**Kick-off: six-axis industrial robot arm**

A rental firm lets guarded automation cells to machine shops and packers, a few months at a time. It needs a floor-mounted six-axis arm for machine tending and packing. Arms will travel often and be run by people new to robots. We plan 400 a year.

- Payload: 7 kg including the gripper, centred up to 100 mm ahead of the tool face and 50 mm off its axis.
- Reach: 900 mm from the base axis to the tool face. It must also pick at the level of its own foot, tool pointing down, from 400 to 700 mm out.
- Travel: base at least 300°; tool tilt at least 100° either way.
- Speed: at least 200°/s on the first three axes, 350°/s on the last three.
- Repeatability: within 0.1 mm.
- Mass: 50 kg at most, for two people to place.
- Stand: four M12 bolts on a 180 mm square. The base must fit a top 250 mm wide and end within 300 mm behind its axis, plugs fitted.
- Grippers in stock: six M5 on a 27 mm circle, centre bore 10 H7, dowel hole 4 H7 on that circle between two screws.
- Existing cabinet: 200 V three-phase servo outputs for 2.2 kW of motors in all, 24 V brake supply, two-channel stop. The load must stay up when power fails.
- Gripper supply on the arm's outer half: 24 V, eight signals, air at 6 bar.
- Chips, dust and coolant splash: IP54. It must pass machine doors without catching.
- Users will run it into the ends of its travel. That must not damage the main structure.
- A technician must be able to change any motor on the stand with hand tools, and restore the axis zero.

We machine, paint and assemble in house. Our suppliers cover plastics moulding, printing, forging, sheet metal, extrusions, electronics, all common casting methods, rubber, looms and drive components.

---

**What 7 kg asks of each joint**

I number the axes J1 (waist) to J6 (tool). With the arm level and stretched, the load centre is 444 + 418 + 82 + 100 = 1,044 mm from J2, which gives 7 × 9.81 × 1.044 = 72 N m. The links beyond J2, estimated at 20 kg, add about 88 N m. J2 must therefore hold 160 N m. J3 needs about 62 N m in the same way.

At the wrist the load's lever is √(182² + 50²) = 189 mm, so J4 and J5 each see 13 N m. J6 sees 7 × 9.81 × 0.05 = 3.4 N m.

**Link lengths**

J2 stands 25 mm ahead of J1 and 385 mm above the floor. The upper arm is 444 mm, J3 to J5 is 417 mm along the forearm, and the tool face is 82 mm further. Stretched, that reaches 969 mm.

For a pick at foot level 700 mm out, the wrist centre is 675 mm ahead of J2 and 303 mm below it: 740 mm away, against 862 mm available. At 400 mm out the distance is 482 mm, and the elbow droops about 25° of its 55°.

**Two cheeks at shoulder and elbow**

An arm hung on one side has fewer castings, but its reducer bearing takes all the sideways load alone. I put the upper arm between two cheeks 114 mm apart, with the reducer on one side and a ball bearing on a hollow stub on the other. If J1's full 330 N m peak had to pass through these two bearings, 68 mm apart, each would carry 4.9 kN. A 6810 stands about 6 kN at rest. The stub's 40 mm bore also gives the cables a way through.

**Motors beside the joints**

A motor in line with the J2 reducer would reach at least 57 + 125 = 182 mm from the middle; the shoulder covers end at 134 mm. So J1 to J5 are belt driven, with the motors lying inside the links. J1's stands upright behind the axis and leaves the centre free.

One arcminute of play at J2 is 0.27 mm at the tool face, which rules out ordinary planetary gearboxes. All six reducers are strain wave units.

| Joint | Motor | Ratio | Rated N m | Motor gives at 70% |
|---|---|---|---|---|
| J1 | 750 W | 99 | 140 | 167 |
| J2 | 750 W | 120 | 175 | 202 |
| J3 | 400 W | 113 | 85 | 103 |
| J4 | 100 W | 82 | 17 | 18 |
| J5 | 100 W | 80 | 17 | 18 |
| J6 | 100 W | 50 | 10 | 11.2, or 10.1 with 10% off for its oil seal |

The fastest motor is J3's: 300°/s is 50 rpm, times 113.3 is 5,670 rpm, under the 6,000 rpm limit. At J2's 430 N m peak its belt pulls about 5.1 N m / 0.0239 m = 214 N over 9 mm of width, so I order the high-torque grade. A wave generator must carry no side load, so the inputs of J1 to J3 run on two ball bearings each.

J6's motor sits in the wrist body and drives directly. Shafts and bevel gears through J5 would bring back play. The reducer's own output is the tool face, with blind threads so that grease stays in.

**Tilt at waist and forearm**

J1 and J4 have no second bearing. They get hat-type reducers, whose rollers run round the gear and bear 580 and 187 N m of tilt. J4 sees about 50 N m at rest and an estimated 150 at worst. J1 takes J2's 430 N m peak, and with the arm upright its inertia adds about 540 N at 0.25 m, or 135 N m. That leaves almost nothing, so the controller's acceleration limits must be set to keep the sum under 580 N m.

**Twelve lines through the joints**

Lines outside the arm are easy to replace but catch on doors, so they run inside. All twelve pass J1 in a tube of 29 mm bore and fill 39% of it. Six pass J4 in an 18 mm bore and fill 44%.

J2 turns through 230°, or 115° either way from the middle. At the 360°/m either way that makers of robot cable commonly allow, taking this as twist needs 0.32 m of straight run, and the shoulder is 0.27 m wide. At J2, J3 and J5 the lines therefore lie round the axis in slack loops, like a clock spring, between a fixed flag and a drum that turns with the next link. There they bend and don't twist. The drums have radii of 26, 22 and 15 mm.

Eleven lines are loose ETFE cores in braided sleeves; the twelfth is the air tube. Their bends, down to about 17 mm in radius where they turn into the drums of J2 and J3, are tighter than the usual ten diameters. J1 and J4 still twist some lines by up to an estimated 600°/m either way. Both are past the usual limits, so before release the cable maker must rate these lines for them, or the drums need wider curves and J1 and J4 longer free runs. Bends and twist need a life test as well.

**Hollow links at 400 a year**

Motors and reducers weigh 19.5 kg. The rest is estimated at 24.5 kg, mostly castings; in iron, 2.7 times as dense, they would break the 50 kg limit. Milling from solid can't reach the closed insides, and die-casting tools for sixteen shapes don't suit 400 sets a year. The links and covers are A356 sand castings, aged to T6, with walls mostly of 3.4 to 5 mm, about 2 mm of stock on machined faces and about 1.3° of draft.

The cable side of the upper arm is two castings. The hub side must close before the arm goes between the shoulder cheeks. The fork side must stay open until the elbow is hung and the loom laid.

Shafts and stubs are turned from C45, input housings and pulleys from 6061. Motor plates are laser-cut S235 with slots for 4 mm of belt travel. The cable drums combine a scroll wall, a sleeve and tie slots, which would need a complicated mould, so they are printed in PA12.

**Sealing**

Lip seals close J4 and the reducer side of J2, J3 and J5; on the other side the ball bearings' own seals do. Gaskets seal the rear, elbow and forearm covers, and foam strips the shoulder covers, so all come off and go back dry. The waist gap has only felt, and the elbow's rear cap and the plate under the foot have no gasket.

**The end of the base's travel**

A lug on the shoulder meets a rubber buffer at 171°, one degree past the range. Inside is a 12 mm C45 pin with a 10 mm neck. J1's peak gives 330 / 0.1225 = 2.7 kN, which the neck holds. It bends at about 10³/6 × 400 / 12 = 5.6 kN, as it may in a crash at full speed and reach, and is then renewed. Left unhardened, it bends and doesn't snap. Bent through 90° it takes only 67 N m × 1.57 = 105 J, though. At the 300°/s that its motor could give, the load would bring 110 J, the links an estimated 85 J (6.2 kg m²), and the spinning motor and reducer input an estimated 80 J. J1 can spare 20°, or 0.35 rad, at each end; halting load and links in that would take 195 / 0.35 = 560 N m on average, and the arm is built for 330. J1 is therefore held to 200°/s. A crash then still brings 275 × (200/300)² = 122 J, plus 330 × 0.35 = 115 J from a motor that still pushes: 240 J, over twice what the pin takes. A stop that brakes evenly and takes this within those 20° has yet to be worked out.

**Assembly and service**

The order is: pedestal with J1 drive; shoulder with J2 motor; upper arm; elbow; main loom; fork side; forearm; wrist; J6 drive; forearm lines; covers. The looms come tested, with plugs on. A 4 mm gauge pin restores the zero of J1 to J5, and two flats that of J6.

The J2, J3 and J5 belts lie under side covers. J2's motor is the slow job: the arm is slung, six screws are undone and the shoulder is lifted 120 mm. J3's motor lies under the fork side, whose seam must then be sealed again. J1's motor and belt need the rear cover and the plate under the foot removed.

**Check against the brief**

- Payload: met on rated torque at J3 to J6, closest 13 of 17 N m. Not shown at J2, where 160 of 175 N m rests on estimated links: their masses and centres must be worked out from the model, and the links lightened if the sum passes 175. The shoulder casting is estimated at 137 MPa with J1 and J2 at peak together, against a yield of 165; to be tested. Castings usually get a factor of at least 1.5, not 1.2: that spot must be thickened until it sees 110 MPa, and its fatigue life worked out.
- Reach: met, 969 mm. With the tool pointing down it is 887 mm.
- Foot-level pick: met.
- Travel: met, 340° and ±120° as drawn; the stops may take up to 20° of that at each end.
- Speed: met, 200°/s at J1, held to that for its stop's sake, at least 240°/s at J2 and J3, and 400°/s at the wrist. Lifting the full load at full reach, J2 keeps this up only in bursts: 160 N m × 4.19 rad/s / 0.7 = 960 W from a 750 W motor.
- Repeatability: to be tested.
- Mass: 44 kg estimated; to be weighed.
- Base: met, 212 mm wide and 264 mm back with plugs.
- Stand and gripper patterns: met, four 13 mm holes for M12 on a 180 mm square; six M5 on a 27 mm circle, bore 10 H7, and dowel hole 4 H7 between two screws.
- Motor power: met, 750 + 750 + 400 + 3 × 100 = 2,200 W at 200 V. The 24 V brakes draw up to 6 × 0.5 = 3 A; whether your cabinet supplies that, and how its two-channel stop halts the arm, is to be checked on it.
- Holding without power: every motor has a brake; to be tested. Those of J1 to J5 act through the belt, so a broken belt lets a loaded joint drop. The belts of J2 to J5 must be looked over after each hire and renewed at set hours, and nobody may be under the arm unless it is propped.
- Gripper supply: met, 24 V, nine signals and air on the forearm.
- IP54: to be tested; the felt, the elbow's rear cap and the plate under the foot are the weak points. Cap and plate must get gaskets, and the waist a lip seal or labyrinth, before that test.
- Passing doors: partly missed. No line hangs out between base and forearm, but the user plug stands about 60 mm proud. An angled plug must lie flat there, with the purge valve moved out of its way, under a guard that also covers the air tubes and slopes fore and aft. Whether the elbow still folds fully with it is to be checked.
- Ends of travel: missed at J1 at full speed and reach, to be tested below that; missed elsewhere, where only software limits act. J2 to J5 need buffered stops, whose places and strokes have to be worked out. J4 is held to ±170°, since a fixed lug can't bound a full turn or more. The ranges of J2, J3 and J5 must end sooner to give the buffers room, since castings can meet just past them.
- Service on the stand: missed for J1 unless the stand is open below, and J2's motor needs a sling as well as hand tools. The other drives meet it, but at J2 to J5 the link must be propped while its belt is off, since the brake acts through the belt. A hand-wound jack must replace J2's sling and carry the shoulder while hands are under it; where it stands and grips has to be worked out. Gauge pin and flats are there to restore the zero; how closely they do so is to be measured at the tool. Can your stands be open below for J1?

The model that follows doesn't have the new stops with their shorter ranges, the thicker shoulder, the waist seal and two gaskets, the jack, or the angled plug with its guard yet. These, and the cable maker's rating, hold up its release.

design.py (build123d, millimetres) builds the pieces and their assembly, and ends with product, the parts list, where each made piece names the folder of its shop programs. Its other words: bodies: what moves as one, the first standing still; joins: how the copies of a body hold; joints: a tree, each at 0 in the pose drawn; couples: gears, screws, belts and cables; cables: drawn only; order: each copy with the way it comes from, and how far; show: about six seconds of the product at work; stands: false if it is held, hung or bolted down; mounted: what a wall, door or bench holds; yearly: how many are made in a year; spec: the ratings, loads, sizes and flows of such a product; drives: what moves each axis; tools: tool points with their payload. Part 1 of 5:

FILE: design.py
import functools
import math
from typing import NamedTuple

from build123d import *


# Axes. The robot faces -x; drives lie on the -y side, the harness on the +y side.
SHOULDER_X, SHOULDER_Z = -25, 385
ARM = 444  # J2 to J3
ROLL_Z = -25  # the J4 line beside J3; in the frames of arm and forearm +z is the underside
FOREARM = 417  # J3 to J5
WRIST = 82  # J5 to the tool face
LEAN, DROOP = 40.5, 8
STOOP, FOLD, BEND = 130, 55, 120  # the most that the upper arm leans, the forearm droops and the wrist bends; they clear stop and plugs at any J1 and J4
WALL, COVER_WALL, STOCK, CAST_GAP = 5, 4, 2, 1.2  # walls, machining stock, and the least gap at a face that stays as cast
GASKET_SHEET, GASKET = 0.5, 0.4  # free, and squeezed by a fifth

# Side views are chains of circles (x, z, r) and the radii that blend them; see outline().
# Pedestal and rear box
FOOT, FOOT_CORNER, FOOT_H, FOOT_PAD, FOOT_RELIEF = 210, 25, 18, 50, 3
FLOOR_BOLTS = 180  # square of the four M12 floor bolts
WAIST, FOOT_BLEND = [(104.5, 10), (96.5, 112), (102, 205)], [(105.8, 16.3), (103.5, 20), (102, 25)]  # arcs through (r, z)
FOOT_EDGE, BOX_BLEND, BACK_EDGE, SHOULDER_EDGE = 2.5, 6, 5, 2.5  # radii: round the foot, from box to waist, round the rear cover, and along the shoulder's creases
BASE_TOP, BOX_X, BACK_X, BACK_WALL = 203, 134, 183, 6
BOX = [(48, 27.5, 14), 400, (41, 124, 50), 300, (45, 189, 12), 600, (-45, 189, 12), 300, (-41, 124, 50), 400, (-48, 27.5, 14), 600]
SCOOP = [(137, 205), (158, 178), (189, 160)]
BOX_SCREWS = [(s * y, z, seat) for y, z, seat in ((46, 191, 141), (82, 107, 175), (50, 25, 175)) for s in (1, -1)]  # y, z, x under the head
STOP_X, STOP_Z, STOP_SEAT = 122.5, 215, 213  # the J1 stop: its axis, the top of its boss, and the floor of the channel in that
BUFFER_T, BUFFER_W, BUFFER_H = 16, (22, 31), 26  # narrow toward J1, so that the lug meets it flat
STOP_PIN, STOP_DEPTH, STOP_NECK = (12, 46), 22, 10  # the pin is thinner over its seat
LINTEL_Z, HAUNCH = 186, [(36, 186), (66, 162)]  # the beam under the stop: its underside, and (y, z) of the haunches that lead it into the waist
WEB_T = 9  # the web that carries the J1 reducer's seat
HATCH_D, HATCH_Z, HATCH_T, HATCH_CIRCLE = 178, 6, 2, 190  # opening and plate under the foot
POWER_PLUG, ROUND_PLUGS, ROUND_HOLES = (36, 110), [(-37, 133), (-37, 84)], 25
POWER_HOLES, POWER_WINDOW = (32, 70), (35, 48)  # panel cut-out of a heavy-duty connector, size 6B
BATTERY_X, BATTERY_Z, BATTERY_SCREWS = 172, 45, (-44, 44)
BOARD, BOARD_HOLES, BOARD_SPOT = (56, 28), (48, 20), (8, -23)

# Shoulder
TABLE_Z, CHEEK_Y, CHEEK_R, CHEEK_WALL, FLOOR_Z, SEAM_Z = 204, 57, 82, 10, 292, 245
SHOULDER_SIDE = [(SHOULDER_X, SHOULDER_Z, CHEEK_R), -60, (-131, 170, 60), 700, (187, 200, 60), -130]
SHOULDER_ROWS = [(170, 0, 102, 102), (195, 0, 102, 102), (220, 0, 102, 102), (245, 0, 102, 102), (270, -3, 106, 105), (295, -10, 116, 112), (320, -17, 131, 121),
                 (345, -22, 146, 129),
                 (370, -25, 155, 133), (395, -25, 158, 134), (420, -25, 156, 131), (445, -25, 150, 124), (470, -25, 140, 113), (495, -25, 126, 98)]  # z, centre, half length, half width
SHOULDER_GAP = [(0, CHEEK_Y), (84, CHEEK_Y), (104, 66), (175, 66)]
SHOULDER_FLOOR = [(-200, 262), (-77, 262), (-22, FLOOR_Z), (200, FLOOR_Z - 2), (200, 500), (-200, 500)]
COVER_T, COVER_GAP, FOAM_T, FOAM_BITE = 3.4, 2.5, 4, 0.4  # a cover's wall; the gap at its cast rim, to which a foam strip is squeezed from FOAM_T
RIM_Y, RIM_DROP = 68, COVER_T + COVER_GAP  # the step for a cover: where it ends behind, and how far it lies under the skin
COVER_Y = RIM_Y + COVER_GAP
SHOULDER_LID = [(-65, SEAM_Z), (74, SEAM_Z), (74, 490), (-130, 490), (-130, 330), (-73, 286)]
SHOULDER_SCREWS = [(39, 385, 118, 0), (7, 440, 118, 60), (-57, 440, 118, 120), (-89, 385, 118, 180), (-59, 311, 105, 195), (56, 321, 96, 15), (-54, 253, 82, 245),
                   (49, 253, 85, 305)]  # x, z, y under the head, way to the wall
LUG = [(-96, 216), (-112, 217), (-131, 221.5), (-131, 225.5), (-110, 239.5), (-96, 241)]
LUG_PLAN = [(-135, 3.5), (-106, 8.5), (-102, 11), (-99, 16), (-90, 16)]  # x, half width: it flares into the skirt
# The shoulder is screwed to the turntable from above: at the sides under its covers, and behind through two plugged holes in its floor
TABLE_CIRCLE, SIDE_SCREWS, REAR_SCREWS, TABLE_DOWELS = 174, (63, 117, 243, 297), (20, 340), (0, 180)
TABLE_SCREWS, TABLE_SEAT, DRIVER_HOLE, FLOOR_PLUG_Z = SIDE_SCREWS + REAR_SCREWS, TABLE_Z + 13, 12, FLOOR_Z - 0.9
# Two pillars lead each cheek past its cover's opening down to the turntable: the side view, and y of the inner and the outer face
FRONT_PILLAR = [(-100, 190), (-58, 190), (-58, 258), (-51, 275), (-51, 290), (-76, 325), (-100, 325)], 62, 80
REAR_PILLAR = [(100, 190), (70, 190), (70, 288), (45, 288), (45, 325), (62, 352), (100, 352)], 54, 77
PILLAR_FOOT = 20  # the rib from a front screw's lug to its pillar
RIDGE_RIB = [(-20, 288), (50, 276), (68, 276), (68, 288)], -26, -20  # under the floor's ridge, toward the cable cheek: corners (y, z), and x of its faces
CHEEK_FILLET = 5  # between the level floor and the cheeks

# Upper arm
HUB_Y, FORK_Y, LID_Y, ARM_CROWN, GROOVE = 55.5, 56, 103, 4, 3
SPLIT_X, SPLIT_Y, SPLIT_ANGLE = 195, 2, 18  # the seam runs beside the middle up to SPLIT_X, and then slants out to the fork
HUB_END, FORK_END = SPLIT_X - 1.6, SPLIT_X + 0.4  # the gap lets the fork side lift off its dowels
ARM_SIDE = [(0, 0, CHEEK_R), -1150, (ARM, 0, 72.5), -470]
ARM_ROWS = [(-100, 0, 68, 0.9), (-45, 0, 68, 0.9), (10, 0, 68, 1), (65, -4, 65, 1.9), (120, -9, 64, 3.3), (175, -13, 70, 5.5), (230, -14, 83, 6.6), (285, -14, 98, 5.6),
            (340, -13, 107, 3.4), (395, -7, 112, 1.8), (450, 0, 114, 1), (505, 0, 114, 1), (560, 0, 114, 1)]
HUB_SCOOP = [(0, HUB_Y), (84, HUB_Y), (125, 67), (200, 110), (700, 125)]
FORK_SIDE = [(360, 88), (360, 7), (357, -20), (351, -41), (338, -88), (532, -88), (532, 88)]
FORK_TROUGHS, TROUGH_R = [((262, 51), (360, 7)), ((351, -41), (280, -68))], 160  # round scoops in the front and the back of its root, along these lines
FORK_SCOOP = [(0, FORK_Y), (74, FORK_Y), (106, 64), (240, 67)]
NOTCH, NOTCH_DEPTH = (72, 273), 7  # the hub's rim is lower between these angles on the cable side
HUB_SCREWS = [(68, -58, 46), (83, 39, 46), (-44, 44, 46), (-44, -44, 46)]  # x, z, y under the head
HUB_DOWELS = [(172, -48), (172, 22)]
FORK_SCREWS = [(72, -50.5, 35), (72, 21, 35), (139, -44, 35), (139, 6, 35)]  # along the slant, z, height under the head; the last stands further in, clear of the forearm
FORK_DOWELS = [(24, -48), (24, 21)]
ELBOW_LID, LID_TURN, LID_DOME = [(0, 0, 62.5), 200, (-85, 0, 33), 200], 8.5, 15
LID_SCREWS = [(55.5, 0), (8, 55), (8, -55), (-60, 44), (-60, -44), (-110, 0)]

# Elbow housing, forearm, wrist
ROLL_X, SIDE_Y, ARM_LID_Y, WRIST_GAP, FORE_CROWN = 108, 49, 47, 35, 4
ELBOW_SIDE = [(0, 0, 70), 520, (140, -56, 20), 900, (140, 8, 20), 3000, (98, 8, 20), -60]
ELBOW_ROWS = [(-100, 0, 64, 0.8), (-60, 0, 64, 0.8), (-20, 0, 64, 0.8), (20, -5, 64, 1.2), (62, -18, 64, 3.2), (104, ROLL_Z, 64, 5.3), (146, ROLL_Z, 64, 5.6)]
ELBOW_SCOOP = [(0, 54.5), (74, 54.5), (106, 62.5), (200, 86.5)]
CAP_X, CAP_Y, CAP_SCREWS = -50, 40, [(y, z) for y in (30, -30) for z in (-46.5, 46.5)]  # the lower pair stands below the J4 motor's way in
FOREARM_SIDE = [(60, ROLL_Z, 50), 1650, (FOREARM, ROLL_Z, 41.5), 1650]
FOREARM_ROWS = [(x, ROLL_Z, y, fall) for x, y, fall in ((50, 63, 5.3), (100, 64, 5.3), (150, 65, 5.2), (200, 66, 5.2), (250, 66, 5.3), (300, 66, 5.6), (350, 65.5, 6),
                                                        (400, 64, 6.5), (450, 60, 7), (500, 52, 7))]
WRIST_FORK = [(301, ROLL_Z - 80), (348, ROLL_Z - 25), (348, ROLL_Z + 25), (301, ROLL_Z + 80), (480, ROLL_Z + 80), (480, ROLL_Z - 80)]
DRIVE_LID_X, CABLE_LID_X = 250, 118
DRIVE_LID_SCREWS = [(x, ROLL_Z + s * z) for x, z in ((272, 49), (390, 39)) for s in (1, -1)] + [(FOREARM + 36.5, ROLL_Z)]
CABLE_LID_SCREWS = [(x, ROLL_Z + s * z) for x, z in ((130, 48), (272, 49), (390, 39)) for s in (1, -1)] + [(FOREARM + 36.5, ROLL_Z)]
USER_PLUG, AIR_COUPLING, VENT = (228, ROLL_Z - 58.5), (175, ROLL_Z - 52.5), (254, -18, ROLL_Z - 57.5)
NOSE_D, BARREL_R, COLLAR_SCREWS = 83, 41, (30, 60, 90, 120, 150, 210, 240, 270, 300, 330)
WRIST_SIDE = [(0, 0, BARREL_R), 90, (-38, 15, 18.5), 80, (-38, -15, 18.5), 90]  # the barrel runs back over the J6 encoder

# Zeroing. At a joint's zero a 4 mm gauge pin lies in two notches across the seam (J1, J4), or passes through the cable cheek into the link (J2, J3, J5)
ZERO_D, ZERO_DEPTH = 4, 5
J1_ZERO, J2_ZERO, J3_ZERO, J4_ZERO, J5_ZERO = (102, 135), (45, 90), (45, 120), (57.5, 90), (35, 160)  # radius, angle


class Reducer(NamedTuple):
    """A housed strain wave unit. Its rear face is z = 0, its output face z = length."""
    size: int
    flange: float
    flange_t: float
    drum: float
    length: float
    output: float
    pilot: float
    bolts: tuple  # circle, count, thread, first angle
    out_bolts: tuple
    bore: float
    boss: float = 0  # a hat type's output is its whole drum, with a pilot this high on it

    @property
    def hub(self):
        """Where the output's hub begins."""
        return self.length - round(0.32 * self.length)

    @property
    def cup(self):
        return 1.2 * self.size


class Servo(NamedTuple):
    """A servo motor with brake and encoder. Its flange face is z = 0, its shaft points up."""
    side: float
    pilot: float
    circle: float
    thread: float
    holes: tuple
    shaft: float
    shaft_l: float
    ends: tuple  # where stator, brake and encoder end
    cap: float
    flange_t: float
    plug: float
    mouths: tuple = ((0, 1, 0), (0, 1, 0))  # the ways that the power lead and the encoder's leave


class Pulley(NamedTuple):
    """An HTD timing pulley. Its teeth stand on z = 0, over its flange."""
    teeth: int
    pitch: int
    belt: int
    bore: float
    hub: float = 0  # under the teeth: it stops on the shaft's shoulder, and takes a set screw that bears on the key
    boss: float = 0  # over the teeth, on a pulley that is screwed to its shaft's end; negative if it is sunk between them
    screws: tuple = ()  # without them it is keyed

    @property
    def face(self):
        """The teeth's length. The flanges of a pair stand 1.5 further apart than the belt is wide."""
        return self.belt + 1.5

    @property
    def r(self):
        return round(self.teeth * self.pitch / (2 * math.pi) - 0.114 * self.pitch, 2)

    @property
    def form(self):
        return TOOTH_FORMS[self.pitch]


class ToothForm(NamedTuple):
    flange: float
    groove: float
    depth: float
    tip: float
    back: float
    set_screw: float


# Drives. J1 and J4 have no second bearing: they take hat type units, whose crossed rollers run round the gear and bear 580 and 187 N m of tilt.
HOLLOW_32 = Reducer(32, 142, 28, 112, 44, 85, 90, (132, 12, 5, 15), (100, 16, 5, 0), 32, 2.5)
SIZE_32 = Reducer(32, 138, 13, 113, 50, 80, 90, (125, 12, 5, 15), (55, 8, 8, 22.5), 26)
SIZE_25 = Reducer(25, 107, 10, 86, 40, 63, 64, (96, 8, 5, 6), (42, 8, 6, 22.5), 20)
HOLLOW_20 = Reducer(20, 90, 19, 75, 32, 50, 56, (84, 12, 3, 15), (62, 12, 3, 0), 21, 1.5)
FLAT_17 = Reducer(17, 63, 6, 50, 21, 36, 0, (56, 8, 3, 22.5), (27, 6, 5, 0), 0)
SIZE_17 = Reducer(17, 79, 8, 63, 35, 38, 42, (71, 12, 3, 0), (27, 6, 5, 0), 10)
TOOL_THREAD = 8  # the depth of the tool's screw threads, which end short of the grease space
TOOL_DOWEL = (4, 6)  # diameter and depth; on the circle of the tool's screws, between the upper two
# The 750 W and 100 W motors are ordered with their shafts shortened, from the stock 35 and 25.
SERVO_750 = Servo(80, 70, 90, 6, (45, 135, 225, 315), 19, 20, (75, 103, 125), 62, 10, 10)
SERVO_400 = Servo(60, 50, 70, 5, (45, 135, 225, 315), 14, 30, (68, 94, 112), 46, 6, 10, ((1, 0, 0), (1, 0, 0)))
SERVO_100 = Servo(40, 30, 46, 4, (45, 225), 8, 20, (52, 76, 90), 36, 4, 8, ((0, 1, 0), (1, 0, 0)))
SERVO_WRIST = SERVO_100._replace(ends=(56, 76, 90), plug=5, mouths=((0, 0, 1), (0, 0, 1)))  # low sockets that face its flange
WRIST_MOTOR_SEAL = (11, 21, 4)  # the J6 motor's spigot closes its reducer's grease space, so it is ordered with an oil seal: shaft, bore, width
SHAFT_SHOULDER = 3  # over a motor's flange face
MOTOR_SPIGOT_L = 2.5
TOOTH_FORMS = {5: ToothForm(1.5, 3, 2.15, 0.45, 1.7, 4), 3: ToothForm(1, 2, 1.35, 0.25, 1.2, 3)}
PULLEY_SCREWS, HOLLOW_SCREWS = (16, 4, 4, 45), (39.5, 6, 3, 0)
J1_PULLEYS = Pulley(49, 5, 9, 45, boss=2.5, screws=HOLLOW_SCREWS), Pulley(40, 5, 9, 19, hub=5.7)  # on the reducer, on the motor
J2_PULLEYS = Pulley(36, 5, 9, 25, boss=-6, screws=PULLEY_SCREWS), Pulley(30, 5, 9, 19, hub=5.7)
J3_PULLEYS = Pulley(34, 5, 9, 25, boss=-6, screws=PULLEY_SCREWS), Pulley(30, 5, 9, 14, hub=14.2)
J4_PULLEYS = Pulley(48, 3, 6, 30, hub=4.5), Pulley(30, 3, 6, 8, hub=10)
J5_PULLEYS = Pulley(28, 3, 6, 8, boss=1), Pulley(28, 3, 6, 8, hub=4.5)
KEYS = {8: (3, 1.2, 1.4), 14: (5, 2, 2.3), 19: (6, 2.5, 2.8), 30: (4, 1.5, 1.8)}  # DIN 6885, small on the hollow shaft: width, height over the shaft, depth in the hub
J1_Z, J4_X = 115, 76  # rear faces of the reducers
J1_MOTOR, J2_MOTOR, J3_MOTOR, J4_MOTOR, J5_MOTOR = (113.5, 0, 59), (10, -59.5, 244.5), (290, -50, -16), (40, 18, 20), (300, -40.5, ROLL_Z)
J1_EARS = [(60, 56, 59), (60, -56, 59)]  # where the motor plates are screwed down
J2_EARS = [(-40, J2_MOTOR[1], 264), (60, J2_MOTOR[1], 272)]
J3_EARS = [(248, -56, -30), (248, -56, -2)]  # these only guide the plate
J3_CLAMP, CLAMP_WALL = (344, -56, -3), 10  # the screw that locks it, under the elbow cover
J4_EARS = [(44, 8, -8.5), (44, 28, -8.5)]
J5_EARS = [(300, -40.5, ROLL_Z + 28), (300, -40.5, ROLL_Z - 28)]
BELT_TRAVEL = 4
# The input housings of J2 and J3 are sunk in their cheeks, so that the belts run far enough in to pass between the motor's pulley and the skin.
SUNK_WALL, HEAD_WALL, BELT_WAY, BELT_WALL = 6.5, 5, 9.5, 4  # from the reducer's face: the housing's seat, the screws', and the floor of the belt's cored way; the wall behind that
WAVE_Z, PILOT_L = 8, 5  # the wave generator's face inside the unit, and the unit's pilot recess
WAVE, HOLLOW_WAVE = (38, (45, 4, 4, 45)), (50, (61, 4, 4, 45))  # a wave generator's pilot and screws
INPUT_L, J1_INPUT_L, END_PLAY = 17, 62, 0.2
BIG_INPUT, SMALL_INPUT = (112, (101, 6, 4, 40)), (84, (73, 4, 4, 6))  # flange and screws of the input housings
STUB, WRIST_STUB = (80, 5, 56, 10, 50, 20, 40, (68, 6, 4, 30)), (60, 3, 48, 6, 35, 14.5, 29, (54, 4, 3, 45))  # flange, its thickness, pilot, its length, journal, length, bore, screws
DRUM_POSTS, DRUM_POST_LUG = (5.5, 13), 11  # two posts carry a cable drum through the J2 or J3 stub: their radii, and the lug for them in the link's web
ROLL_FLANGE_D, ROLL_FLANGE_T, ROLL_TUBE_D = 72, 8, 20
ADAPTER_D, ADAPTER_T, ADAPTER_CIRCLE = 58, 5, 49
BEARINGS = {6805: (25, 37, 7), 6807: (35, 47, 7), 6809: (45, 58, 7), 6810: (50, 65, 7)}
SEALS = {"J1": (32, 42, 4), "J2": (138, 148, 7), "J3": (107, 117, 7), "J4": (75, 95, 7), "J5": (50, 58, 4), "Hollow shaft": (50, 58, 4), "Input shaft": (28, 37, 4)}
PITCH = {3: 0.5, 4: 0.7, 5: 0.8, 6: 1, 8: 1.25, 20: 1.5}
CLEAR = {3: 3.4, 4: 4.5, 5: 5.5, 6: 6.6, 8: 9}
HEAD = {3: 5.5, 4: 7, 5: 8.5, 6: 10, 8: 13}
SUNK_HEAD = {3: 6.72, 4: 9, 5: 11.2}
SLIP, TIGHT, LEAD_IN = 0.02, 0.02, 0.5  # what a spigot is under its bore, and an N7 seat under its bearing; chamfer of seats
EDGE_BREAK = 0.3  # on the castings' cut edges, by chamfer mill or in the tumbler; it isn't drawn
DOWEL_TRAVEL = 1  # of two dowels one stands in a hole, and the other in a slot that points at it and is longer than wide by this

UP, DOWN, NEAR, FAR, AHEAD, ASTERN = (0, 0, 1), (0, 0, -1), (0, -1, 0), (0, 1, 0), (1, 0, 0), (-1, 0, 0)


# Ways of drawing

def polar(r, angle, x=0, y=0):
    return x + r * math.cos(math.radians(angle)), y + r * math.sin(math.radians(angle))


def flat(at, out):
    """The plane through at that faces out; its x follows the piece's x, or its y if it faces along x."""
    out = Vector(out).normalized()
    lead = Vector(0, 1, 0) if abs(out.X) > 0.9 else Vector(1, 0, 0)
    return Plane(at, x_dir=lead - out * lead.dot(out), z_dir=out)


def on(at, out, turn=0):
    return flat(at, out).location * Rot(0, 0, turn)


def spot(place, x=0, y=0, z=0):
    return tuple((place * Pos(x, y, z)).position)


def ring(place, bolts, z=0):
    """The points of a bolt circle about the z axis of place."""
    circle, count, _, first = bolts
    return [spot(place, *polar(circle / 2, first + 360 * k / count), z) for k in range(count)]


def outline(chain, inset=0.0):
    """A closed line of tangent arcs, anticlockwise: circles (x, y, r), each followed by the radius that blends it into the next (negative: hollow; 0: straight)."""
    circles, spans = [(Vector(x, y), r - inset) for x, y, r in chain[::2]], []
    for (a, ra), (b, rb), blend in zip(circles, circles[1:] + circles[:1], chain[1::2]):
        gap, along = (b - a).length, (b - a).normalized()
        left = Vector(-along.Y, along.X)
        if blend:
            da, db = blend - inset - ra, blend - inset - rb
            run = (da * da - db * db + gap * gap) / (2 * gap)
            centre = a + along * run + left * math.copysign(math.sqrt(da * da - run * run), blend)
            na, nb = (a - centre) / da, (b - centre) / db
            spans.append((na, nb, Edge.make_three_point_arc(a + na * ra, centre + (na + nb).normalized() * (blend - inset), b + nb * rb)))
        else:
            na = along * ((ra - rb) / gap) - left * math.sqrt(1 - ((ra - rb) / gap) ** 2)
            spans.append((na, na, Edge.make_line(a + na * ra, b + na * rb)))
    edges = []
    for (c, r), (_, enter, _), (leave, _, span) in zip(circles, spans[-1:] + spans, spans):
        first, last = (math.degrees(math.atan2(n.Y, n.X)) for n in (enter, leave))
        edges += [Edge.make_three_point_arc(c + enter * r, polar(r, first + (last - first) % 360 / 2, c.X, c.Y), c + leave * r), span]
    return Wire(edges)


def grown(corners, by):
    """A polygon with every side moved outward."""
    p = [Vector(c) for c in corners]
    hand = math.copysign(1, sum(a.cross(b).Z for a, b in zip(p, p[1:] + p[:1])))
    outs = [(b - a).normalized().cross(Vector(0, 0, hand)) for a, b in zip(p, p[1:] + p[:1])]
    return [tuple(c + (m + n) * (by / (1 + m.dot(n))))[:2] for c, m, n in zip(p, outs[-1:] + outs, outs)]


def crowned(chain, at, crown, half, inset=0.0):
    """A link's side view, true at y = +-at and higher by crown in the middle, lofted across y."""
    return Solid.make_loft([Plane.XZ.offset(y) * outline(chain, inset + crown * ((y / at) ** 2 - 1)) for y in (-half, 0, half)])


def flanks(rows, reach, inset=0.0):
    """A link's two bulging flanks, lofted along x through rows: x, z and y of the ridge, and the fall in mm per 1000 mm2 beside it."""
    wires = []
    for x, z, y, fall in rows:
        y, fall = y - inset, fall * reach**2 / 1000
        ribs = [Edge.make_bezier((x, s * (y - fall), z - s * reach), (x, s * (y + fall), z), (x, s * (y - fall), z + s * reach)) for s in (1, -1)]
        wires.append(Wire([ribs[0], Edge.make_line(ribs[0] @ 1, ribs[1] @ 0), ribs[1], Edge.make_line(ribs[1] @ 1, ribs[0] @ 0)]))
    return Solid.make_loft(wires)


def blended(solid, radius, where):
    """Rounds those sharp edges for which where(edge, its two faces) holds."""
    def sharp(edge):
        faces = [f for f in solid.faces() if any(edge.is_same(e) for e in f.edges())]
        return len(faces) == 2 and where(edge, faces) and faces[0].normal_at(edge @ 0.5).dot(faces[1].normal_at(edge @ 0.5)) < 0.95
    return solid.solid().fillet(radius, [e for e in solid.edges() if sharp(e)])


def softened(solid, radius):
    """Rounds the creases where flanks and crown meet."""
    return blended(solid, radius, lambda _, faces: not any(f.is_planar for f in faces))


def section(profile):
    """The half section of a round piece, from its corners (r, z)."""
    return Face(Wire.make_polygon([(r, 0, z) for r, z in profile]))


def spun(profile, place=Location()):
    return place * Solid.revolve(section(profile), 360, Axis.Z)


def spool(half, x=0, z=0, grow=0.0):
    """A body turned about an axis along y, from the (r, y) of its +y half."""
    return spun([(r, y + grow) for r, y in half] + [(r, -y - grow) for r, y in half[::-1]], on((x, 0, z), FAR, 180))


def prism(shape, plane, start, end):
    """A wire, or a polygon's corners, drawn on plane and run from start to end along its normal."""
    wire = shape if isinstance(shape, Wire) else Wire.make_polygon([(*p, 0) for p in shape])
    return Solid.extrude(plane.offset(start) * Face(wire), plane.z_dir * (end - start))


def drafted(corners, half, slope=0.022):
    """A side view's polygon run to y = +-half, with draft from the parting in the middle."""
    return Solid.make_loft([Plane.XZ.offset(y) * Wire.make_polygon([(*p, 0) for p in grown(corners, -slope * abs(y))]) for y in (-half, 0, half)], ruled=True)


def tapered(x0, x1, z0, z1, half):
    """A block with draft: it bounds the stock on faces that stand square to the parting."""
    return drafted([(x0, z0), (x1, z0), (x1, z1), (x0, z1)], half)


def block(x0, x1, y0, y1, z0, z1):
    return Solid.make_box(abs(x1 - x0), abs(y1 - y0), abs(z1 - z0), Plane((min(x0, x1), min(y0, y1), min(z0, z1))))


def rod(d, at, out, start, end):
    return Solid.make_cylinder(d / 2, abs(end - start), flat(at, out).offset(min(start, end)))


def boss(d, at, out, start, end, way, reach=16):
    """A screw boss with a rib that ties it to the wall in the direction way (a vector)."""
    tip = flat(at, out).to_local_coords(Vector(at) + Vector(way).normalized() * reach)
    return prism(outline([(0, 0, d / 2), 0, (tip.X, tip.Y, d / 2 + 1), 0]), flat(at, out), start, end)


def rounded(w, h, r):
    x, y = w / 2 - r, h / 2 - r
    return outline([(x, y, r), 0, (-x, y, r), 0, (-x, -y, r), 0, (x, -y, r), 0])


# Machined features. Each has its points on a finished face, and out, the way to the tool.

class Cut(NamedTuple):
    kind: str
    name: str
    points: list
    out: tuple
    d: float = 0
    depth: float = 0
    size: tuple = ()
    rise: float = 40


def face(name, at, out, w, h, corner=0, rise=40):
    """A flat of w x h about at; with a corner radius it has walls."""
    return Cut("face", name, [at], out, 2 * corner, 0, (w, h), rise)


def recess(name, at, out, d, depth=0, island=0, rise=40):
    return Cut("recess", name, [at], out, d, depth, (island,), rise)


def seat(name, at, out, d, depth, rise=3):
    """A fitting bore with a lead-in."""
    return Cut("seat", name, [at], out, d, depth, (0,), rise)


def back_face(name, at, out, d, through):
    """A face that looks away from the tool, cut through a bore."""
    return Cut("back", name, [at], out, d, STOCK + 1, (through,))


def lug_faces(name, points, out, d):
    """Faces that look away from the tool, on lugs round the z axis; a disc cutter comes out to each from within."""
    return Cut("under", name, points, out, d, STOCK + 1)


def sink(name, points, out, d, rise=40):
    return Cut("sink", name, points, out, d, rise=rise)


def drill(name, points, out, d, depth, rise=3):
    return Cut("drill", name, points, out, d, depth, rise=rise)


def countersink(name, points, out, d):
    return Cut("countersink", name, points, out, d, rise=0)


def ream(name, points, out, d, depth):
    return Cut("ream", name, points, out, d, depth, rise=3)


def dowel_seats(points, out, d, depth):
    """A reamed hole that locates the piece on the first dowel, and a slot that clocks it on the second."""
    way = flat(points[0], out).to_local_coords(Vector(points[1])).normalized()
    size = tuple(d + SLIP + DOWEL_TRAVEL * round(abs(v)) for v in (way.X, way.Y))
    return [ream("dowel", points[:1], out, d, depth), Cut("slot", "dowel slot", points[1:], out, d + SLIP, depth, size, 3)]


def notch(at, out):
    """Half of a zero mark: a half-round groove in an edge."""
    return Cut("notch", "zero notch", [at], out, ZERO_D, ZERO_DEPTH, rise=3)


def tap(name, points, out, thread, depth, rise=3):
    return Cut("tap", name, points, out, thread, depth, rise=rise)


def pilot_hole(cut):
    """Diameter and depth of the drill under a tap or reamer."""
    return (round((cut.d - PITCH[cut.d]) * 20) / 20, cut.depth + 2 * PITCH[cut.d]) if cut.kind == "tap" else (cut.d - 0.2, cut.depth + 1)


def cutter(cut):
    """What a feature takes away, about its point."""
    r, top, low = cut.d / 2, cut.rise, -cut.depth
    if cut.kind == "face":
        w, h = cut.size
        return prism(rounded(w, h, r), Plane.XY, 0, top) if r else block(-w / 2, w / 2, -h / 2, h / 2, 0, top)
    if cut.kind == "slot":
        x, y = (side / 2 - r for side in cut.size)
        return prism(outline([(-x, -y, r), 0, (x, y, r), 0]), Plane.XY, low, top)
    if cut.kind == "seat":
        return spun([(0, low), (r, low), (r, -LEAD_IN), (r + LEAD_IN + 0.2, 0.2), (r, 0.2), (r, top), (0, top)])
    if cut.kind == "drill":
        return spun([(0, low - 0.36 * r), (r, low), (r, top), (0, top)])
    if cut.kind == "countersink":
        return spun([(0, -r), (r + 0.3, 0.3), (0, 0.3)])
    if cut.kind in ("tap", "ream"):
        d, depth = pilot_hole(cut)
        return spun([(0, -depth - 0.18 * d), (d / 2, -depth), (d / 2, low), (r, low), (r, top), (0, top)])
    inner = cut.size[0] / 2 if cut.kind == "recess" else 0
    top *= cut.kind not in ("back", "under")
    return spun([(inner, low), (r, low), (r, top), (inner, top)])


def machine(cuts):
    """Takes the features from the piece that is being built: faces first, then seats, then holes."""
    for kinds in (("face", "back", "under"), ("recess", "sink"), ("seat", "countersink"), ("drill", "ream", "slot", "tap", "notch")):
        if tools := [on(p, cut.out) * cutter(cut) for cut in cuts if cut.kind in kinds for p in cut.points]:
            add(tools, mode=Mode.SUBTRACT)


def cast(form, cuts):
    """A casting from its outer form and its cores, machined."""
    hull, cores = form
    with BuildPart() as piece:
        add(hull)
        for core in cores:
            add(core, mode=Mode.SUBTRACT)
        machine(cuts)
    return piece.part


def turned(profile, cuts=()):
    with BuildPart() as piece:
        revolve(section(profile), Axis.Z)
        machine(cuts)
    return piece.part


HERE = Location()
UPPER = Pos(SHOULDER_X, 0, SHOULDER_Z) * Rot(0, -90 - LEAN, 0)
FORE = UPPER * Pos(ARM, 0, 0) * Rot(0, -90 - DROOP, 0)
HAND = FORE * Pos(FOREARM, 0, ROLL_Z)
SLANT = Pos(SPLIT_X, SPLIT_Y, 0) * Rot(0, 0, SPLIT_ANGLE)
SLANT_OUT = (*polar(1, 90 + SPLIT_ANGLE), 0)
J1_UNIT = on((0, 0, J1_Z), UP)
J2_UNIT, J2_OUT = on((SHOULDER_X, -CHEEK_Y, SHOULDER_Z), FAR), on((0, -CHEEK_Y, 0), FAR)
J3_UNIT, J3_OUT = on((ARM, -FORK_Y, 0), FAR, 180 - 12), on((0, -FORK_Y, 0), FAR)
J4_UNIT = on((J4_X, 0, ROLL_Z), AHEAD)
J5_UNIT, J5_OUT = on((FOREARM, -ARM_LID_Y, ROLL_Z), FAR), on((0, -ARM_LID_Y, 0), FAR)
J6_UNIT = on((WRIST - SIZE_17.length, 0, 0), AHEAD)
J2_STUB = on((SHOULDER_X, CHEEK_Y + CHEEK_WALL, SHOULDER_Z), FAR, 90)
J3_STUB = on((ARM, FORK_Y + CHEEK_WALL, 0), FAR, 174)
J5_STUB = on((FOREARM, WRIST_GAP + WRIST_STUB[3], ROLL_Z), FAR)
STUB_SCREWS, WRIST_STUB_SCREWS = STUB[7], WRIST_STUB[7]
J2_POSTS, J3_POSTS = [(0, SPLIT_Y, r) for r in DRUM_POSTS], [spot(J3_OUT, 0, r, SIZE_25.length + 7) for r in DRUM_POSTS]
LIDS = [Pos(ARM, s * LID_Y, 0) * Rot(-90 * s, 0, -LID_TURN * s) for s in (-1, 1)]
HATCH_SCREWS = (HATCH_CIRCLE, 6, 4, 0)
TABLE_FACE = J1_Z + HOLLOW_32.length
WEB_TOP = J1_Z - (CHEEK_WALL - WEB_T) / 2
WEB_VENTS = [(*polar(79, a), WEB_TOP) for a in (62, 140, 220, 298)]  # the web is clamped through them on the mill
EARTH = (0, HOLLOW_32.bolts[0] / 2, J1_Z - CHEEK_WALL)


def zero_point(mark, y, x=0, z=0, turn=0):
    """A gauge pin's hole beside the axis through x, z. A link's frame stands at turn to the one before it when the joint is at zero."""
    x, z = polar(mark[0], mark[1] - turn, x, z)
    return x, y, z


J2_GAUGE, J3_GAUGE = zero_point(J2_ZERO, J2_STUB.position.Y, SHOULDER_X, SHOULDER_Z), zero_point(J3_ZERO, J3_STUB.position.Y, ARM)
J5_GAUGE = zero_point(J5_ZERO, J5_STUB.position.Y, FOREARM, ROLL_Z)
HUB_GAUGE, ELBOW_GAUGE = zero_point(J2_ZERO, HUB_Y, turn=90), zero_point(J3_ZERO, ELBOW_SCOOP[0][1], turn=90)


def gauge_hole(at, wall):
    return [sink("zero plug", [at], FAR, 11, rise=8), ream("zero pin", [at], FAR, ZERO_D, wall + 1)]


def square(place, w, h):
    return [spot(place, x * w / 2, y * h / 2) for x in (1, -1) for y in (1, -1)]


def belt_way(unit_at, motor_at, pulleys, margin, over):
    """All that lies within margin of the J2 or J3 belt, from over the reducer's face outward."""
    (x, y, z), (u, _, v) = spot(unit_at), motor_at
    return prism(outline([(x, z, pulleys[0].r + margin), 0, (u, v, pulleys[1].r + margin), 0]), Plane.XZ, over - y, 2 * CHEEK_WALL - y)


def table_points(angles, z, inward=0):
    return [(*polar(TABLE_CIRCLE / 2 - inward, a), z) for a in angles]


# Pedestal, rear cover

def waist(inset, under, over):
    """The pedestal's round body, closed by corners (r, z) under and over its arc."""
    arc = [(r - inset, 0, z) for r, z in WAIST]
    rest = Wire.make_polygon([arc[2], *[(r, 0, z) for r, z in over + under], arc[0]], close=False)
    return Solid.revolve(Face(Wire([Edge.make_three_point_arc(*arc), *rest.edges()])), 360, Axis.Z)


@functools.cache
def pedestal_form():
    c, top = FOOT / 2 - FOOT_CORNER, WAIST[2]
    foot = prism(outline([(c, c, FOOT_CORNER), 0, (-c, c, FOOT_CORNER), 0, (-c, -c, FOOT_CORNER), 0, (c, -c, FOOT_CORNER), 0], -1.5), Plane.XY, -STOCK - 2, 30)
    foot = blended(foot & tapered(-FOOT / 2 - 1, FOOT / 2 + 1, -9, FOOT_H + 1, FOOT / 2), FOOT_EDGE, lambda edge, _: edge.bounding_box().min.Z > FOOT_H / 2)
    box = prism(outline(BOX), Plane.YZ, 20, BACK_X) & tapered(0, BOX_X + 2 * STOCK, 0, 220, 100)
    stop = tapered(STOP_X - 15, STOP_X + 10.5, 198, STOP_Z + STOCK, 21)
    arc = [(r, 0, z) for r, z in FOOT_BLEND]
    blend = Solid.revolve(Face(Wire([Edge.make_three_point_arc(*arc), *Wire.make_polygon([arc[2], (100, 0, 11), (104, 0, 11), arc[0]], close=False).edges()])), 360, Axis.Z)
    hull = waist(0, [(0, WAIST[0][1])], [(top[0], STOP_Z + STOCK), (0, STOP_Z + STOCK)]) + box  # it stands on the rim's stock on the mill
    hull = blended(hull, BOX_BLEND, lambda edge, _: 0 < edge.center().X < STOP_X and WAIST[0][1] + 1 < edge.center().Z < TABLE_Z).fuse(foot, stop, blend)
    room = waist(WALL, [(0, -30), (HATCH_D / 2, -30), (HATCH_D / 2, 8), (WAIST[0][0] - WALL, 8)], [(top[0] - WALL, 240), (0, 240)])
    room -= spun([(HATCH_D / 2, 0), (120, 0), (120, 26), (99, 26), (HATCH_D / 2, FOOT_H + 1)])
    room += block(-120, 120, -120, 120, -35, -STOCK)  # the print forms the flat underside
    room += prism(outline(BOX, WALL), Plane.YZ, 30, BOX_X + 30) - block(0, FOOT / 2 + 3, -100, 100, 0, FOOT_H + 2)
    web_z = J1_Z - CHEEK_WALL
    web = rod(220, (0, 0, WEB_TOP), UP, -WEB_T, 0) & block(-120, 60, -120, 120, 0, 200)
    web += rod(HOLLOW_32.flange, (0, 0, web_z), UP, -STOCK, CHEEK_WALL + STOCK) & block(-120, 69.5, -120, 120, 0, 200)  # flat toward the motor
    web -= rod(HOLLOW_32.pilot - 2 * STOCK, (0, 0, 0), UP, 0, 200)
    ledges = [boss(18, p, UP, 1.5, 11, (0.3, p[1] / 58, 0), 30) + rod(13, p, UP, -STOCK, 5) for p in J1_EARS]
    bosses = [boss(11, (BOX_X, y, z), AHEAD, -14, 40, (0, y, (z - 107) * 1.2), 8) for y, z, _ in BOX_SCREWS]
    lintel = block(30, BOX_X + 35, -90, 90, LINTEL_Z, 210) + prism([(-90, 210), (-90, HAUNCH[1][1]), *[(-y, z) for y, z in HAUNCH[::-1]], *HAUNCH, (90, HAUNCH[1][1]), (90, 210)], Plane.YZ, 30, 100)
    return hull, [room.cut(web, *ledges, *bosses, lintel - waist(WALL + 0.2, [(0, WAIST[0][1])], [(top[0] - WALL - 0.2, 240), (0, 240)]))]


VENT_HOLES = drill("vents between the chambers", WEB_VENTS, UP, 8, WEB_T + 1)
PEDESTAL_CUTS = [
    face("foot", (0, 0, 0), DOWN, 240, 240, rise=10),
    face("relief along x", (0, 0, FOOT_RELIEF), DOWN, 260, FOOT - 2 * FOOT_PAD, 10, rise=10),
    face("relief along y", (0, 0, FOOT_RELIEF), DOWN, FOOT - 2 * FOOT_PAD, 260, 10, rise=10),
    recess("seat of the bottom plate", (0, 0, HATCH_Z), DOWN, HATCH_CIRCLE + 12, rise=10),
    recess("under the reducer seat", (0, 0, J1_Z - CHEEK_WALL), DOWN, HOLLOW_32.flange + 2, rise=5),
    seat("input housing pilot", (0, 0, J1_Z - CHEEK_WALL), DOWN, HOLLOW_32.pilot, CHEEK_WALL + 3),
    sink("motor plate pads", J1_EARS, DOWN, 14, rise=4),
    drill("M12 floor bolts", square(HERE, FLOOR_BOLTS, FLOOR_BOLTS), DOWN, 13, FOOT_H + 2),
    ream("floor dowels", [(s * 95, s * 66, 0) for s in (1, -1)], DOWN, 8, 9),
    drill("reducer screws", ring(J1_UNIT, HOLLOW_32.bolts, -CHEEK_WALL), DOWN, CLEAR[5], CHEEK_WALL + 3),
    tap("input housing screws", ring(J1_UNIT, BIG_INPUT[1], -CHEEK_WALL), DOWN, 4, CHEEK_WALL + 4),
    tap("earth screw", [EARTH], DOWN, 4, CHEEK_WALL + 4),
    tap("motor plate screws", J1_EARS, DOWN, 6, 14),
    tap("bottom plate screws", ring(HERE, HATCH_SCREWS, HATCH_Z), DOWN, 4, 8),
    recess("top rim", (0, 0, BASE_TOP), UP, 209, rise=20),
    face("stop pad", (STOP_X - 3, 0, STOP_Z), UP, 40, 60),
    face("channel for the buffer", (STOP_X - 2, 0, STOP_SEAT), UP, 44, BUFFER_W[1], 7),
    recess("reducer face", (0, 0, J1_Z), UP, HOLLOW_32.flange + 2, rise=5),
    VENT_HOLES,
    ream("stop pin", [(STOP_X, 0, STOP_SEAT)], UP, STOP_PIN[0], STOP_DEPTH),
    notch((*polar(*J1_ZERO), BASE_TOP), UP),
    face("rear flange", (BOX_X, 0, 108), AHEAD, 220, 240),
    tap("rear cover screws", [(BOX_X, y, z) for y, z, _ in BOX_SCREWS], AHEAD, 4, 11),
]


def make_pedestal():
    return cast(pedestal_form(), PEDESTAL_CUTS)


def scoop(by):
    arc = [(x - 0.7 * by, z - 0.7 * by) for x, z in SCOOP]
    return prism(Wire([Edge.make_three_point_arc(*arc), *Wire.make_polygon([arc[2], (200, 160), (200, 220), (130, 220), arc[0]], close=False).edges()]),
                 Plane.XZ, -110, 110)


@functools.cache
def rear_cover_form():
    def body(inset, x0, x1):
        return Solid.make_loft([Plane.YZ.offset(x) * outline(BOX, inset + (x - BOX_X) * 0.022) for x in (x0, x1)], ruled=True)
    hull = blended(body(0, BOX_X + GASKET - STOCK, BACK_X + STOCK) - scoop(0), BACK_EDGE, lambda edge, _: edge.center().X > BOX_X)
    bosses = [boss(11, (BOX_X, y, z), AHEAD, -30, 60, (0, y, (z - 107) * 1.2), 8) for y, z, _ in BOX_SCREWS]
    bosses += [rod(12, (BATTERY_X, y, BATTERY_Z), AHEAD, -STOCK, 10) for y in BATTERY_SCREWS]
    return hull, [(body(COVER_WALL + 0.5, BOX_X - 20, BACK_X - BACK_WALL) - scoop(COVER_WALL + 0.5)).cut(*bosses)]


POWER_SOCKET = on((BACK_X, *POWER_PLUG), AHEAD)
ROUND_SOCKETS = [on((BACK_X, y, z), AHEAD) for y, z in ROUND_PLUGS]
REAR_COVER_CUTS = [
    face("rim", (BOX_X + GASKET, 0, 108), ASTERN, 220, 240),
    sink("battery bracket pads", [(BATTERY_X, y, BATTERY_Z) for y in BATTERY_SCREWS], ASTERN, 16, rise=4),
    tap("battery bracket screws", [(BATTERY_X, y, BATTERY_Z) for y in BATTERY_SCREWS], ASTERN, 4, 7.5),
    face("plug face", (BACK_X, 0, 90), AHEAD, 220, 200),
    face("power socket window", (BACK_X - BACK_WALL - 1, *POWER_PLUG), AHEAD, *POWER_WINDOW, 5),
    *[recess("round socket hole", spot(p), AHEAD, 22, BACK_WALL + 1) for p in ROUND_SOCKETS],
    sink("screw heads", [(x, y, z) for y, z, x in BOX_SCREWS], AHEAD, 8),
    *[drill("screws", [(x, y, z) for y, z, x in BOX_SCREWS if x == top], AHEAD, CLEAR[4], top - BOX_X + 1) for top in sorted({s[2] for s in BOX_SCREWS})],
    tap("power socket screws", square(POWER_SOCKET, *POWER_HOLES), AHEAD, 4, BACK_WALL + 2),
    tap("round socket screws", [p for s in ROUND_SOCKETS for p in square(s, ROUND_HOLES, ROUND_HOLES)], AHEAD, 3, BACK_WALL + 2),
]


def make_rear_cover():
    return cast(rear_cover_form(), REAR_COVER_CUTS)


# Shoulder and its covers

@functools.cache
def shoulder_flanks(inset):
    quarter = ((1, 0), (1, 0.552), (0.552, 1), (0, 1))
    return Solid.make_loft([Plane((x, 0, z)) * Wire([Edge.make_bezier(*[(sx * (a - inset) * u, sy * (b - inset) * v) for u, v in quarter[::sx * sy]])
                                                     for sx, sy in ((1, 1), (-1, 1), (-1, -1), (1, -1))]) for z, x, a, b in SHOULDER_ROWS])


@functools.cache
def shoulder_side(inset):
    return crowned(SHOULDER_SIDE, CHEEK_Y, 3.2, 150, inset)


@functools.cache
def shoulder_skin():
    return softened(shoulder_flanks(0) & shoulder_side(0), SHOULDER_EDGE)


def cheek_pads(s):
    return [(x, s * (y - COVER_WALL), z) for x, z, y, _ in SHOULDER_SCREWS]

@functools.cache
def shoulder_form():
    lids = [prism(SHOULDER_LID, Plane.XZ, s * RIM_Y, s * 145) for s in (1, -1)]
    hull = shoulder_skin().cut(*[lid - shoulder_flanks(RIM_DROP) for lid in lids]) & tapered(-200, 200, TABLE_Z - 2 * STOCK, 500, 150)
    hull += drafted(LUG, 20) & prism(LUG_PLAN + [(x, -y) for x, y in LUG_PLAN[::-1]], Plane.XY, 200, 260)
    trough = prism(SHOULDER_FLOOR, Plane.XZ, -SHOULDER_GAP[-1][1], SHOULDER_GAP[-1][1])
    trough = blended(trough, CHEEK_FILLET, lambda edge, _: 0 < edge.center().X < SHOULDER_GAP[-1][0] and edge.center().Z < FLOOR_Z)
    gap = spool(SHOULDER_GAP, SHOULDER_X, SHOULDER_Z) & trough
    cheeks = spool([(0, CHEEK_Y + CHEEK_WALL + STOCK), (92, CHEEK_Y + CHEEK_WALL + STOCK), (104, 71), (185, 71)], SHOULDER_X,
                   SHOULDER_Z) & prism(grown(SHOULDER_FLOOR, 4.5), Plane.XZ, -80, 80)
    openings = [prism(grown(SHOULDER_LID, 0.2), Plane.XZ, s * (RIM_Y - 0.2), s * 145) for s in (1, -1)]
    room = shoulder_flanks(WALL + 0.2).fuse(*openings) & shoulder_side(WALL)
    bosses = [boss(9, p, FAR, *sorted((s * STOCK, -s * (16 if p[2] > FLOOR_Z else 8.5))), (polar(1, way)[0], 0, polar(1, way)[1]), 12)
              for s in (1, -1) for p, (*_, way) in zip(cheek_pads(s), SHOULDER_SCREWS)]
    bosses += [boss(14, p, UP, -40, TABLE_SEAT + STOCK - TABLE_Z, (p[0], p[1], 0), 12) for p in table_points(TABLE_SCREWS + TABLE_DOWELS, TABLE_Z)]
    motor = Pos(J2_MOTOR) * block(-42, 42, -6, 64, -45, 42)
    bosses += [boss(14, p, FAR, 0.5, 7, (p[0] / 200, 0, 1), 24) - motor + rod(12, p, FAR, -1.5 * STOCK, 9) for p in J2_EARS]
    bosses += [block(-110, -90, -18, 18, 208, 250)]  # backs the lug
    bosses += [prism(side, Plane.XZ, s * inner, s * outer) for side, inner, outer in (FRONT_PILLAR, REAR_PILLAR) for s in (1, -1)]
    bosses += [boss(13, p, UP, -40, TABLE_SEAT + STOCK - TABLE_Z, ASTERN, PILLAR_FOOT) for p in table_points(SIDE_SCREWS, TABLE_Z) if p[0] < 0]
    bosses += [prism(RIDGE_RIB[0], Plane.YZ, *RIDGE_RIB[1:])]
    bores = [rod(SIZE_32.pilot - 2 * STOCK, spot(J2_UNIT), FAR, -20, 6), rod(STUB[2] - 2 * STOCK, spot(J2_STUB), FAR, -20, 6)]
    gap = gap.cut(rod(SIZE_32.flange + 4, spot(J2_UNIT), FAR, -5, STOCK), belt_way(J2_UNIT, J2_MOTOR, J2_PULLEYS, 6 + BELT_WALL, BELT_WAY - BELT_WALL))
    cheeks -= belt_way(J2_UNIT, J2_MOTOR, J2_PULLEYS, 6, BELT_WAY)
    return hull, [(room - cheeks).cut(*bosses).fuse(*bores), gap]


SHOULDER_CUTS = [
    face("turntable face", (0, 0, TABLE_Z), DOWN, 230, 230, rise=10),
    notch((*polar(*J1_ZERO), TABLE_Z), DOWN),
    lug_faces("turntable screw heads", table_points(TABLE_SCREWS, TABLE_SEAT, 13.5), DOWN, 40),
    drill("turntable screws", table_points(TABLE_SCREWS, TABLE_Z), DOWN, CLEAR[6], TABLE_SEAT + 1 - TABLE_Z),
    drill("ways for the driver", table_points(REAR_SCREWS, FLOOR_PLUG_Z), UP, DRIVER_HOLE, 6),
    ream("turntable dowels", table_points(TABLE_DOWELS, TABLE_Z), DOWN, 5, 8),
    recess("input housing face", spot(J2_UNIT, z=-SUNK_WALL), NEAR, BIG_INPUT[0] + 6, rise=62),
    seat("input housing pilot", spot(J2_UNIT, z=-SUNK_WALL), NEAR, SIZE_32.pilot, SUNK_WALL + 3),
    back_face("reducer face", spot(J2_UNIT), NEAR, SIZE_32.flange + 6, SIZE_32.pilot),
    sink("reducer screw heads", ring(J2_UNIT, SIZE_32.bolts, -HEAD_WALL), NEAR, 10, rise=70),
    sink("motor plate pads", J2_EARS, NEAR, 14, rise=5),
    drill("reducer screws", ring(J2_UNIT, SIZE_32.bolts, -HEAD_WALL), NEAR, CLEAR[5], HEAD_WALL + 2),
    tap("input housing screws", ring(J2_UNIT, BIG_INPUT[1], -SUNK_WALL), NEAR, 4, SUNK_WALL + 2),
    tap("motor plate screws", J2_EARS, NEAR, 5, 11),
    recess("stub face", spot(J2_STUB), FAR, STUB[0] + 4, rise=5),
    seat("stub pilot", spot(J2_STUB), FAR, STUB[2], CHEEK_WALL + 1),
    tap("stub screws", ring(J2_STUB, STUB_SCREWS), FAR, 4, CHEEK_WALL + 2),
    *gauge_hole(J2_GAUGE, CHEEK_WALL),
    *[cut for s in (-1, 1) for cut in (sink("cover pads", cheek_pads(s), (0, s, 0), 12), tap("cover screws", cheek_pads(s), (0, s, 0), 4, 11))],
]


def make_shoulder():
    return cast(shoulder_form(), SHOULDER_CUTS)


def within_lid(s, inset):
    return prism(grown(SHOULDER_LID, -inset), Plane.XZ, -s * (RIM_Y + inset), -s * 145)


@functools.cache
def shoulder_cover_form(s):
    hull = shoulder_skin() & within_lid(s, COVER_GAP)
    room = shoulder_flanks(COVER_T) & block(-118, 90, s * 40, s * 145, SEAM_Z - 15, 478)
    return hull, [room.cut(*[rod(10, p, (0, s, 0), -STOCK, 14) for p in cheek_pads(s)])]


def shoulder_cover_cuts(s):
    heads = [(x, s * y, z) for x, z, y, _ in SHOULDER_SCREWS]
    return [sink("boss ends", cheek_pads(s), (0, -s, 0), 12, rise=4), sink("screw heads", heads, (0, s, 0), 8),
            drill("screws", heads, (0, s, 0), CLEAR[4], COVER_WALL + 1)]


def make_shoulder_drive_cover():
    return cast(shoulder_cover_form(-1), shoulder_cover_cuts(-1))


def make_shoulder_cable_cover():
    return cast(shoulder_cover_form(1), shoulder_cover_cuts(1))


# Upper arm: the body with the drive cheek, and two side pieces that close it over the harness

def arm_side(inset):
    return crowned(ARM_SIDE, FORK_Y, ARM_CROWN, 125, inset)


def split(off, y):
    """All that lies between the seam, moved by off toward +y, and the level y; it reaches 20 past the hub's outline."""
    rise = math.tan(math.radians(SPLIT_ANGLE))
    line = [(-102, SPLIT_Y + off), (SPLIT_X, SPLIT_Y + off), (368, SPLIT_Y + off + rise * (368 - SPLIT_X)), (368, y), (-102, y)]
    return prism(line, Plane.XY, -102, 102)


def fork(grow):
    """The gap for the elbow housing. It widens toward its root, which is scooped out where the forearm folds in."""
    troughs = []
    for a, b in FORK_TROUGHS:
        a, b = (Vector(x, 0, z) for x, z in (a, b))
        along = (b - a).normalized()
        troughs.append(rod(2 * (TROUGH_R + grow), a + along.cross(Vector(FAR)) * TROUGH_R, along, -25, (b - a).length + 25))
    return prism(grown(FORK_SIDE, grow), Plane.XZ, -80, 80).fuse(*troughs) & block(200, 540, -78, 78, -86, 86) & spool(FORK_SCOOP, ARM, grow=grow)


def hub_points(points, y):
    return [(x, y, z) for x, z, *_ in points]


def slant_points(points, height=0):
    return [spot(SLANT, u, height, z) for u, z, *_ in points]


def lid_points(lid, z=0):
    return [spot(lid, x, y, z) for x, y in LID_SCREWS]


@functools.cache
def arm_skin():
    return softened(arm_side(0) & flanks(ARM_ROWS, 95), 4) & spool(HUB_SCOOP) & block(-200, 600, -LID_Y - STOCK, LID_Y + STOCK, -200, 200)


@functools.cache
def arm_room():
    room = arm_side(GROOVE + 3.5) & flanks(ARM_ROWS, 95, WALL - 0.5) & spool(HUB_SCOOP, grow=-WALL)
    room = room.fuse(*[lid * prism(outline(ELBOW_LID, 6.5), Plane.XY, -14, 22) for lid in LIDS]) - fork(4.5)
    room += belt_way(J3_UNIT, J3_MOTOR, J3_PULLEYS, 5, BELT_WAY)
    bosses = [rod(2 * r, (ARM, s * FORK_Y, 0), (0, s, 0), -5, top) for s, r, top in ((-1, 55, BELT_WAY), (1, 41, CHEEK_WALL + STOCK))]
    bosses += [boss(10, p, tuple(Plane(lid).z_dir), -13, 30, Vector(p) - Vector(spot(lid, -10)), 9) for lid in LIDS for p in lid_points(lid)]
    bosses += [boss(15, p, FAR, -16, 80, (0, 0, p[2]) if p[0] > 0 else (p[0], 0, p[2])) for p in hub_points(HUB_SCREWS, SPLIT_Y)]
    bosses += [boss(10, p, FAR, -12, 12, (0, 0, p[2])) for p in hub_points(HUB_DOWELS, SPLIT_Y)]
    bosses += [boss(d, p, SLANT_OUT, start, 70, (0, 0, p[2])) for d, start in ((9, -17), (12.5, FORK_SCREWS[0][2] - 4)) for p in slant_points(FORK_SCREWS)]
    bosses += [boss(10, p, SLANT_OUT, -12, 12, (0, 0, p[2])) for p in slant_points(FORK_DOWELS)]
    return room.cut(*bosses)


@functools.cache
def upper_arm_form():
    web_y = SIZE_32.length - CHEEK_Y
    hull = arm_skin() - split(STOCK, 130) - block(360, 600, FORK_Y - 4, 130, -100, 100)
    edge = SPLIT_Y + math.tan(math.radians(SPLIT_ANGLE)) * (360 - SPLIT_X)
    groove = prism([(-100, -SPLIT_Y), (SPLIT_X, -SPLIT_Y), (360, -edge), (360, 75), (SPLIT_X, 20), (-100, 20)], Plane.XY, -100, 100) & arm_side(-14) - arm_side(GROOVE)
    pads = [rod(16, p, FAR, -9, STOCK) for p in J3_EARS] + [rod(15, J3_CLAMP, FAR, -CLAMP_WALL - STOCK, STOCK)]
    deck = block(237, 362, -FORK_Y - 2, -FORK_Y - 8, -80, 60).fuse(*pads) - rod(60, J3_MOTOR, FAR, -30, 0)
    room = (arm_room() - split(20, 140) - block(362, 600, 0, 140, -100, 100)).cut(rod(2 * 81.5, (0, 0, 0), FAR, -70, SPLIT_Y + STOCK), deck)
    cup = spun([(0, 14), (15, 14), (15, web_y - 2 * STOCK), (71, web_y - 2 * STOCK), (76, web_y - 9), (75, -42), (72, -46), (72, -80), (0, -80)], on((0, 0, 0), FAR))
    cup -= boss(DRUM_POST_LUG, J2_POSTS[0], FAR, web_y - 2 * STOCK - SPLIT_Y, STOCK, UP)
    gap = fork(0).cut(rod(SIZE_25.flange + 4, spot(J3_UNIT), FAR, -5, STOCK), belt_way(J3_UNIT, J3_MOTOR, J3_PULLEYS, 5 + BELT_WALL, BELT_WAY - BELT_WALL))
    return hull, [room.fuse(cup, rod(SIZE_25.pilot - 2 * STOCK, spot(J3_UNIT), FAR, -20, 6)), gap, groove]


CLAMP_SEAT = spot(Pos(J3_CLAMP), y=-CLAMP_WALL)
UPPER_ARM_CUTS = [
    face("joint face of the hub", (50, SPLIT_Y, 0), FAR, 2 * (SPLIT_X - 50), 260, 10, rise=8),
    recess("reducer face", spot(J3_UNIT), FAR, SIZE_25.flange + 6, rise=5),
    sink("motor plate pads", [*J3_EARS, J3_CLAMP], FAR, 18, rise=4),
    drill("J2 output screws", ring(J2_OUT, SIZE_32.out_bolts, CHEEK_Y + SPLIT_Y), FAR, CLEAR[8], 12),
    tap("drum posts", J2_POSTS, FAR, 4, 13 + STOCK),
    tap("hub side screws through the bosses", hub_points(HUB_SCREWS[:2], SPLIT_Y), FAR, 6, 16 + STOCK),
    tap("hub side screws through the web", hub_points(HUB_SCREWS[2:], SPLIT_Y), FAR, 6, 13.5 + STOCK),
    ream("hub side dowels", hub_points(HUB_DOWELS, SPLIT_Y), FAR, 4, 7),
    tap("motor plate screws", J3_EARS, FAR, 5, 11),
    face("slanted joint face", spot(SLANT, 95), SLANT_OUT, 190, 200, 10, rise=8),
    tap("fork side screws", slant_points(FORK_SCREWS), SLANT_OUT, 5, 12),
    ream("fork side dowels", slant_points(FORK_DOWELS), SLANT_OUT, 4, 7),
    face("cover face", (410, -LID_Y, 0), NEAR, 260, 180),
    seat("J2 seal", (0, -HUB_Y, 0), NEAR, SIZE_32.flange + 10, 7),
    recess("floor before the reducer's housing", spot(J2_OUT, z=SIZE_32.length - 2), NEAR, SIZE_32.flange - 4, rise=5),
    seat("J2 output pilot", spot(J2_OUT, z=SIZE_32.length - 2), NEAR, SIZE_32.output, 2),
    recess("input housing face", spot(J3_UNIT, z=-SUNK_WALL), NEAR, SMALL_INPUT[0] + 8, rise=5),
    seat("input housing pilot", spot(J3_UNIT, z=-SUNK_WALL), NEAR, SIZE_25.pilot, SUNK_WALL + 1),
    sink("reducer screw heads", ring(J3_UNIT, SIZE_25.bolts, -HEAD_WALL), NEAR, 10, rise=50),
    drill("reducer screws", ring(J3_UNIT, SIZE_25.bolts, -HEAD_WALL), NEAR, CLEAR[5], HEAD_WALL + 1),
    tap("input housing screws", ring(J3_UNIT, SMALL_INPUT[1], -SUNK_WALL), NEAR, 4, SUNK_WALL + 1.5),
    sink("belt clamp washer", [CLAMP_SEAT], NEAR, 16, rise=4),
    drill("belt clamp screw, with room to travel", [CLAMP_SEAT], NEAR, 5 + BELT_TRAVEL, CLAMP_WALL + 1),
    tap("cover screws", lid_points(LIDS[0]), NEAR, 4, 10),
]


def make_upper_arm():
    return cast(upper_arm_form(), UPPER_ARM_CUTS)
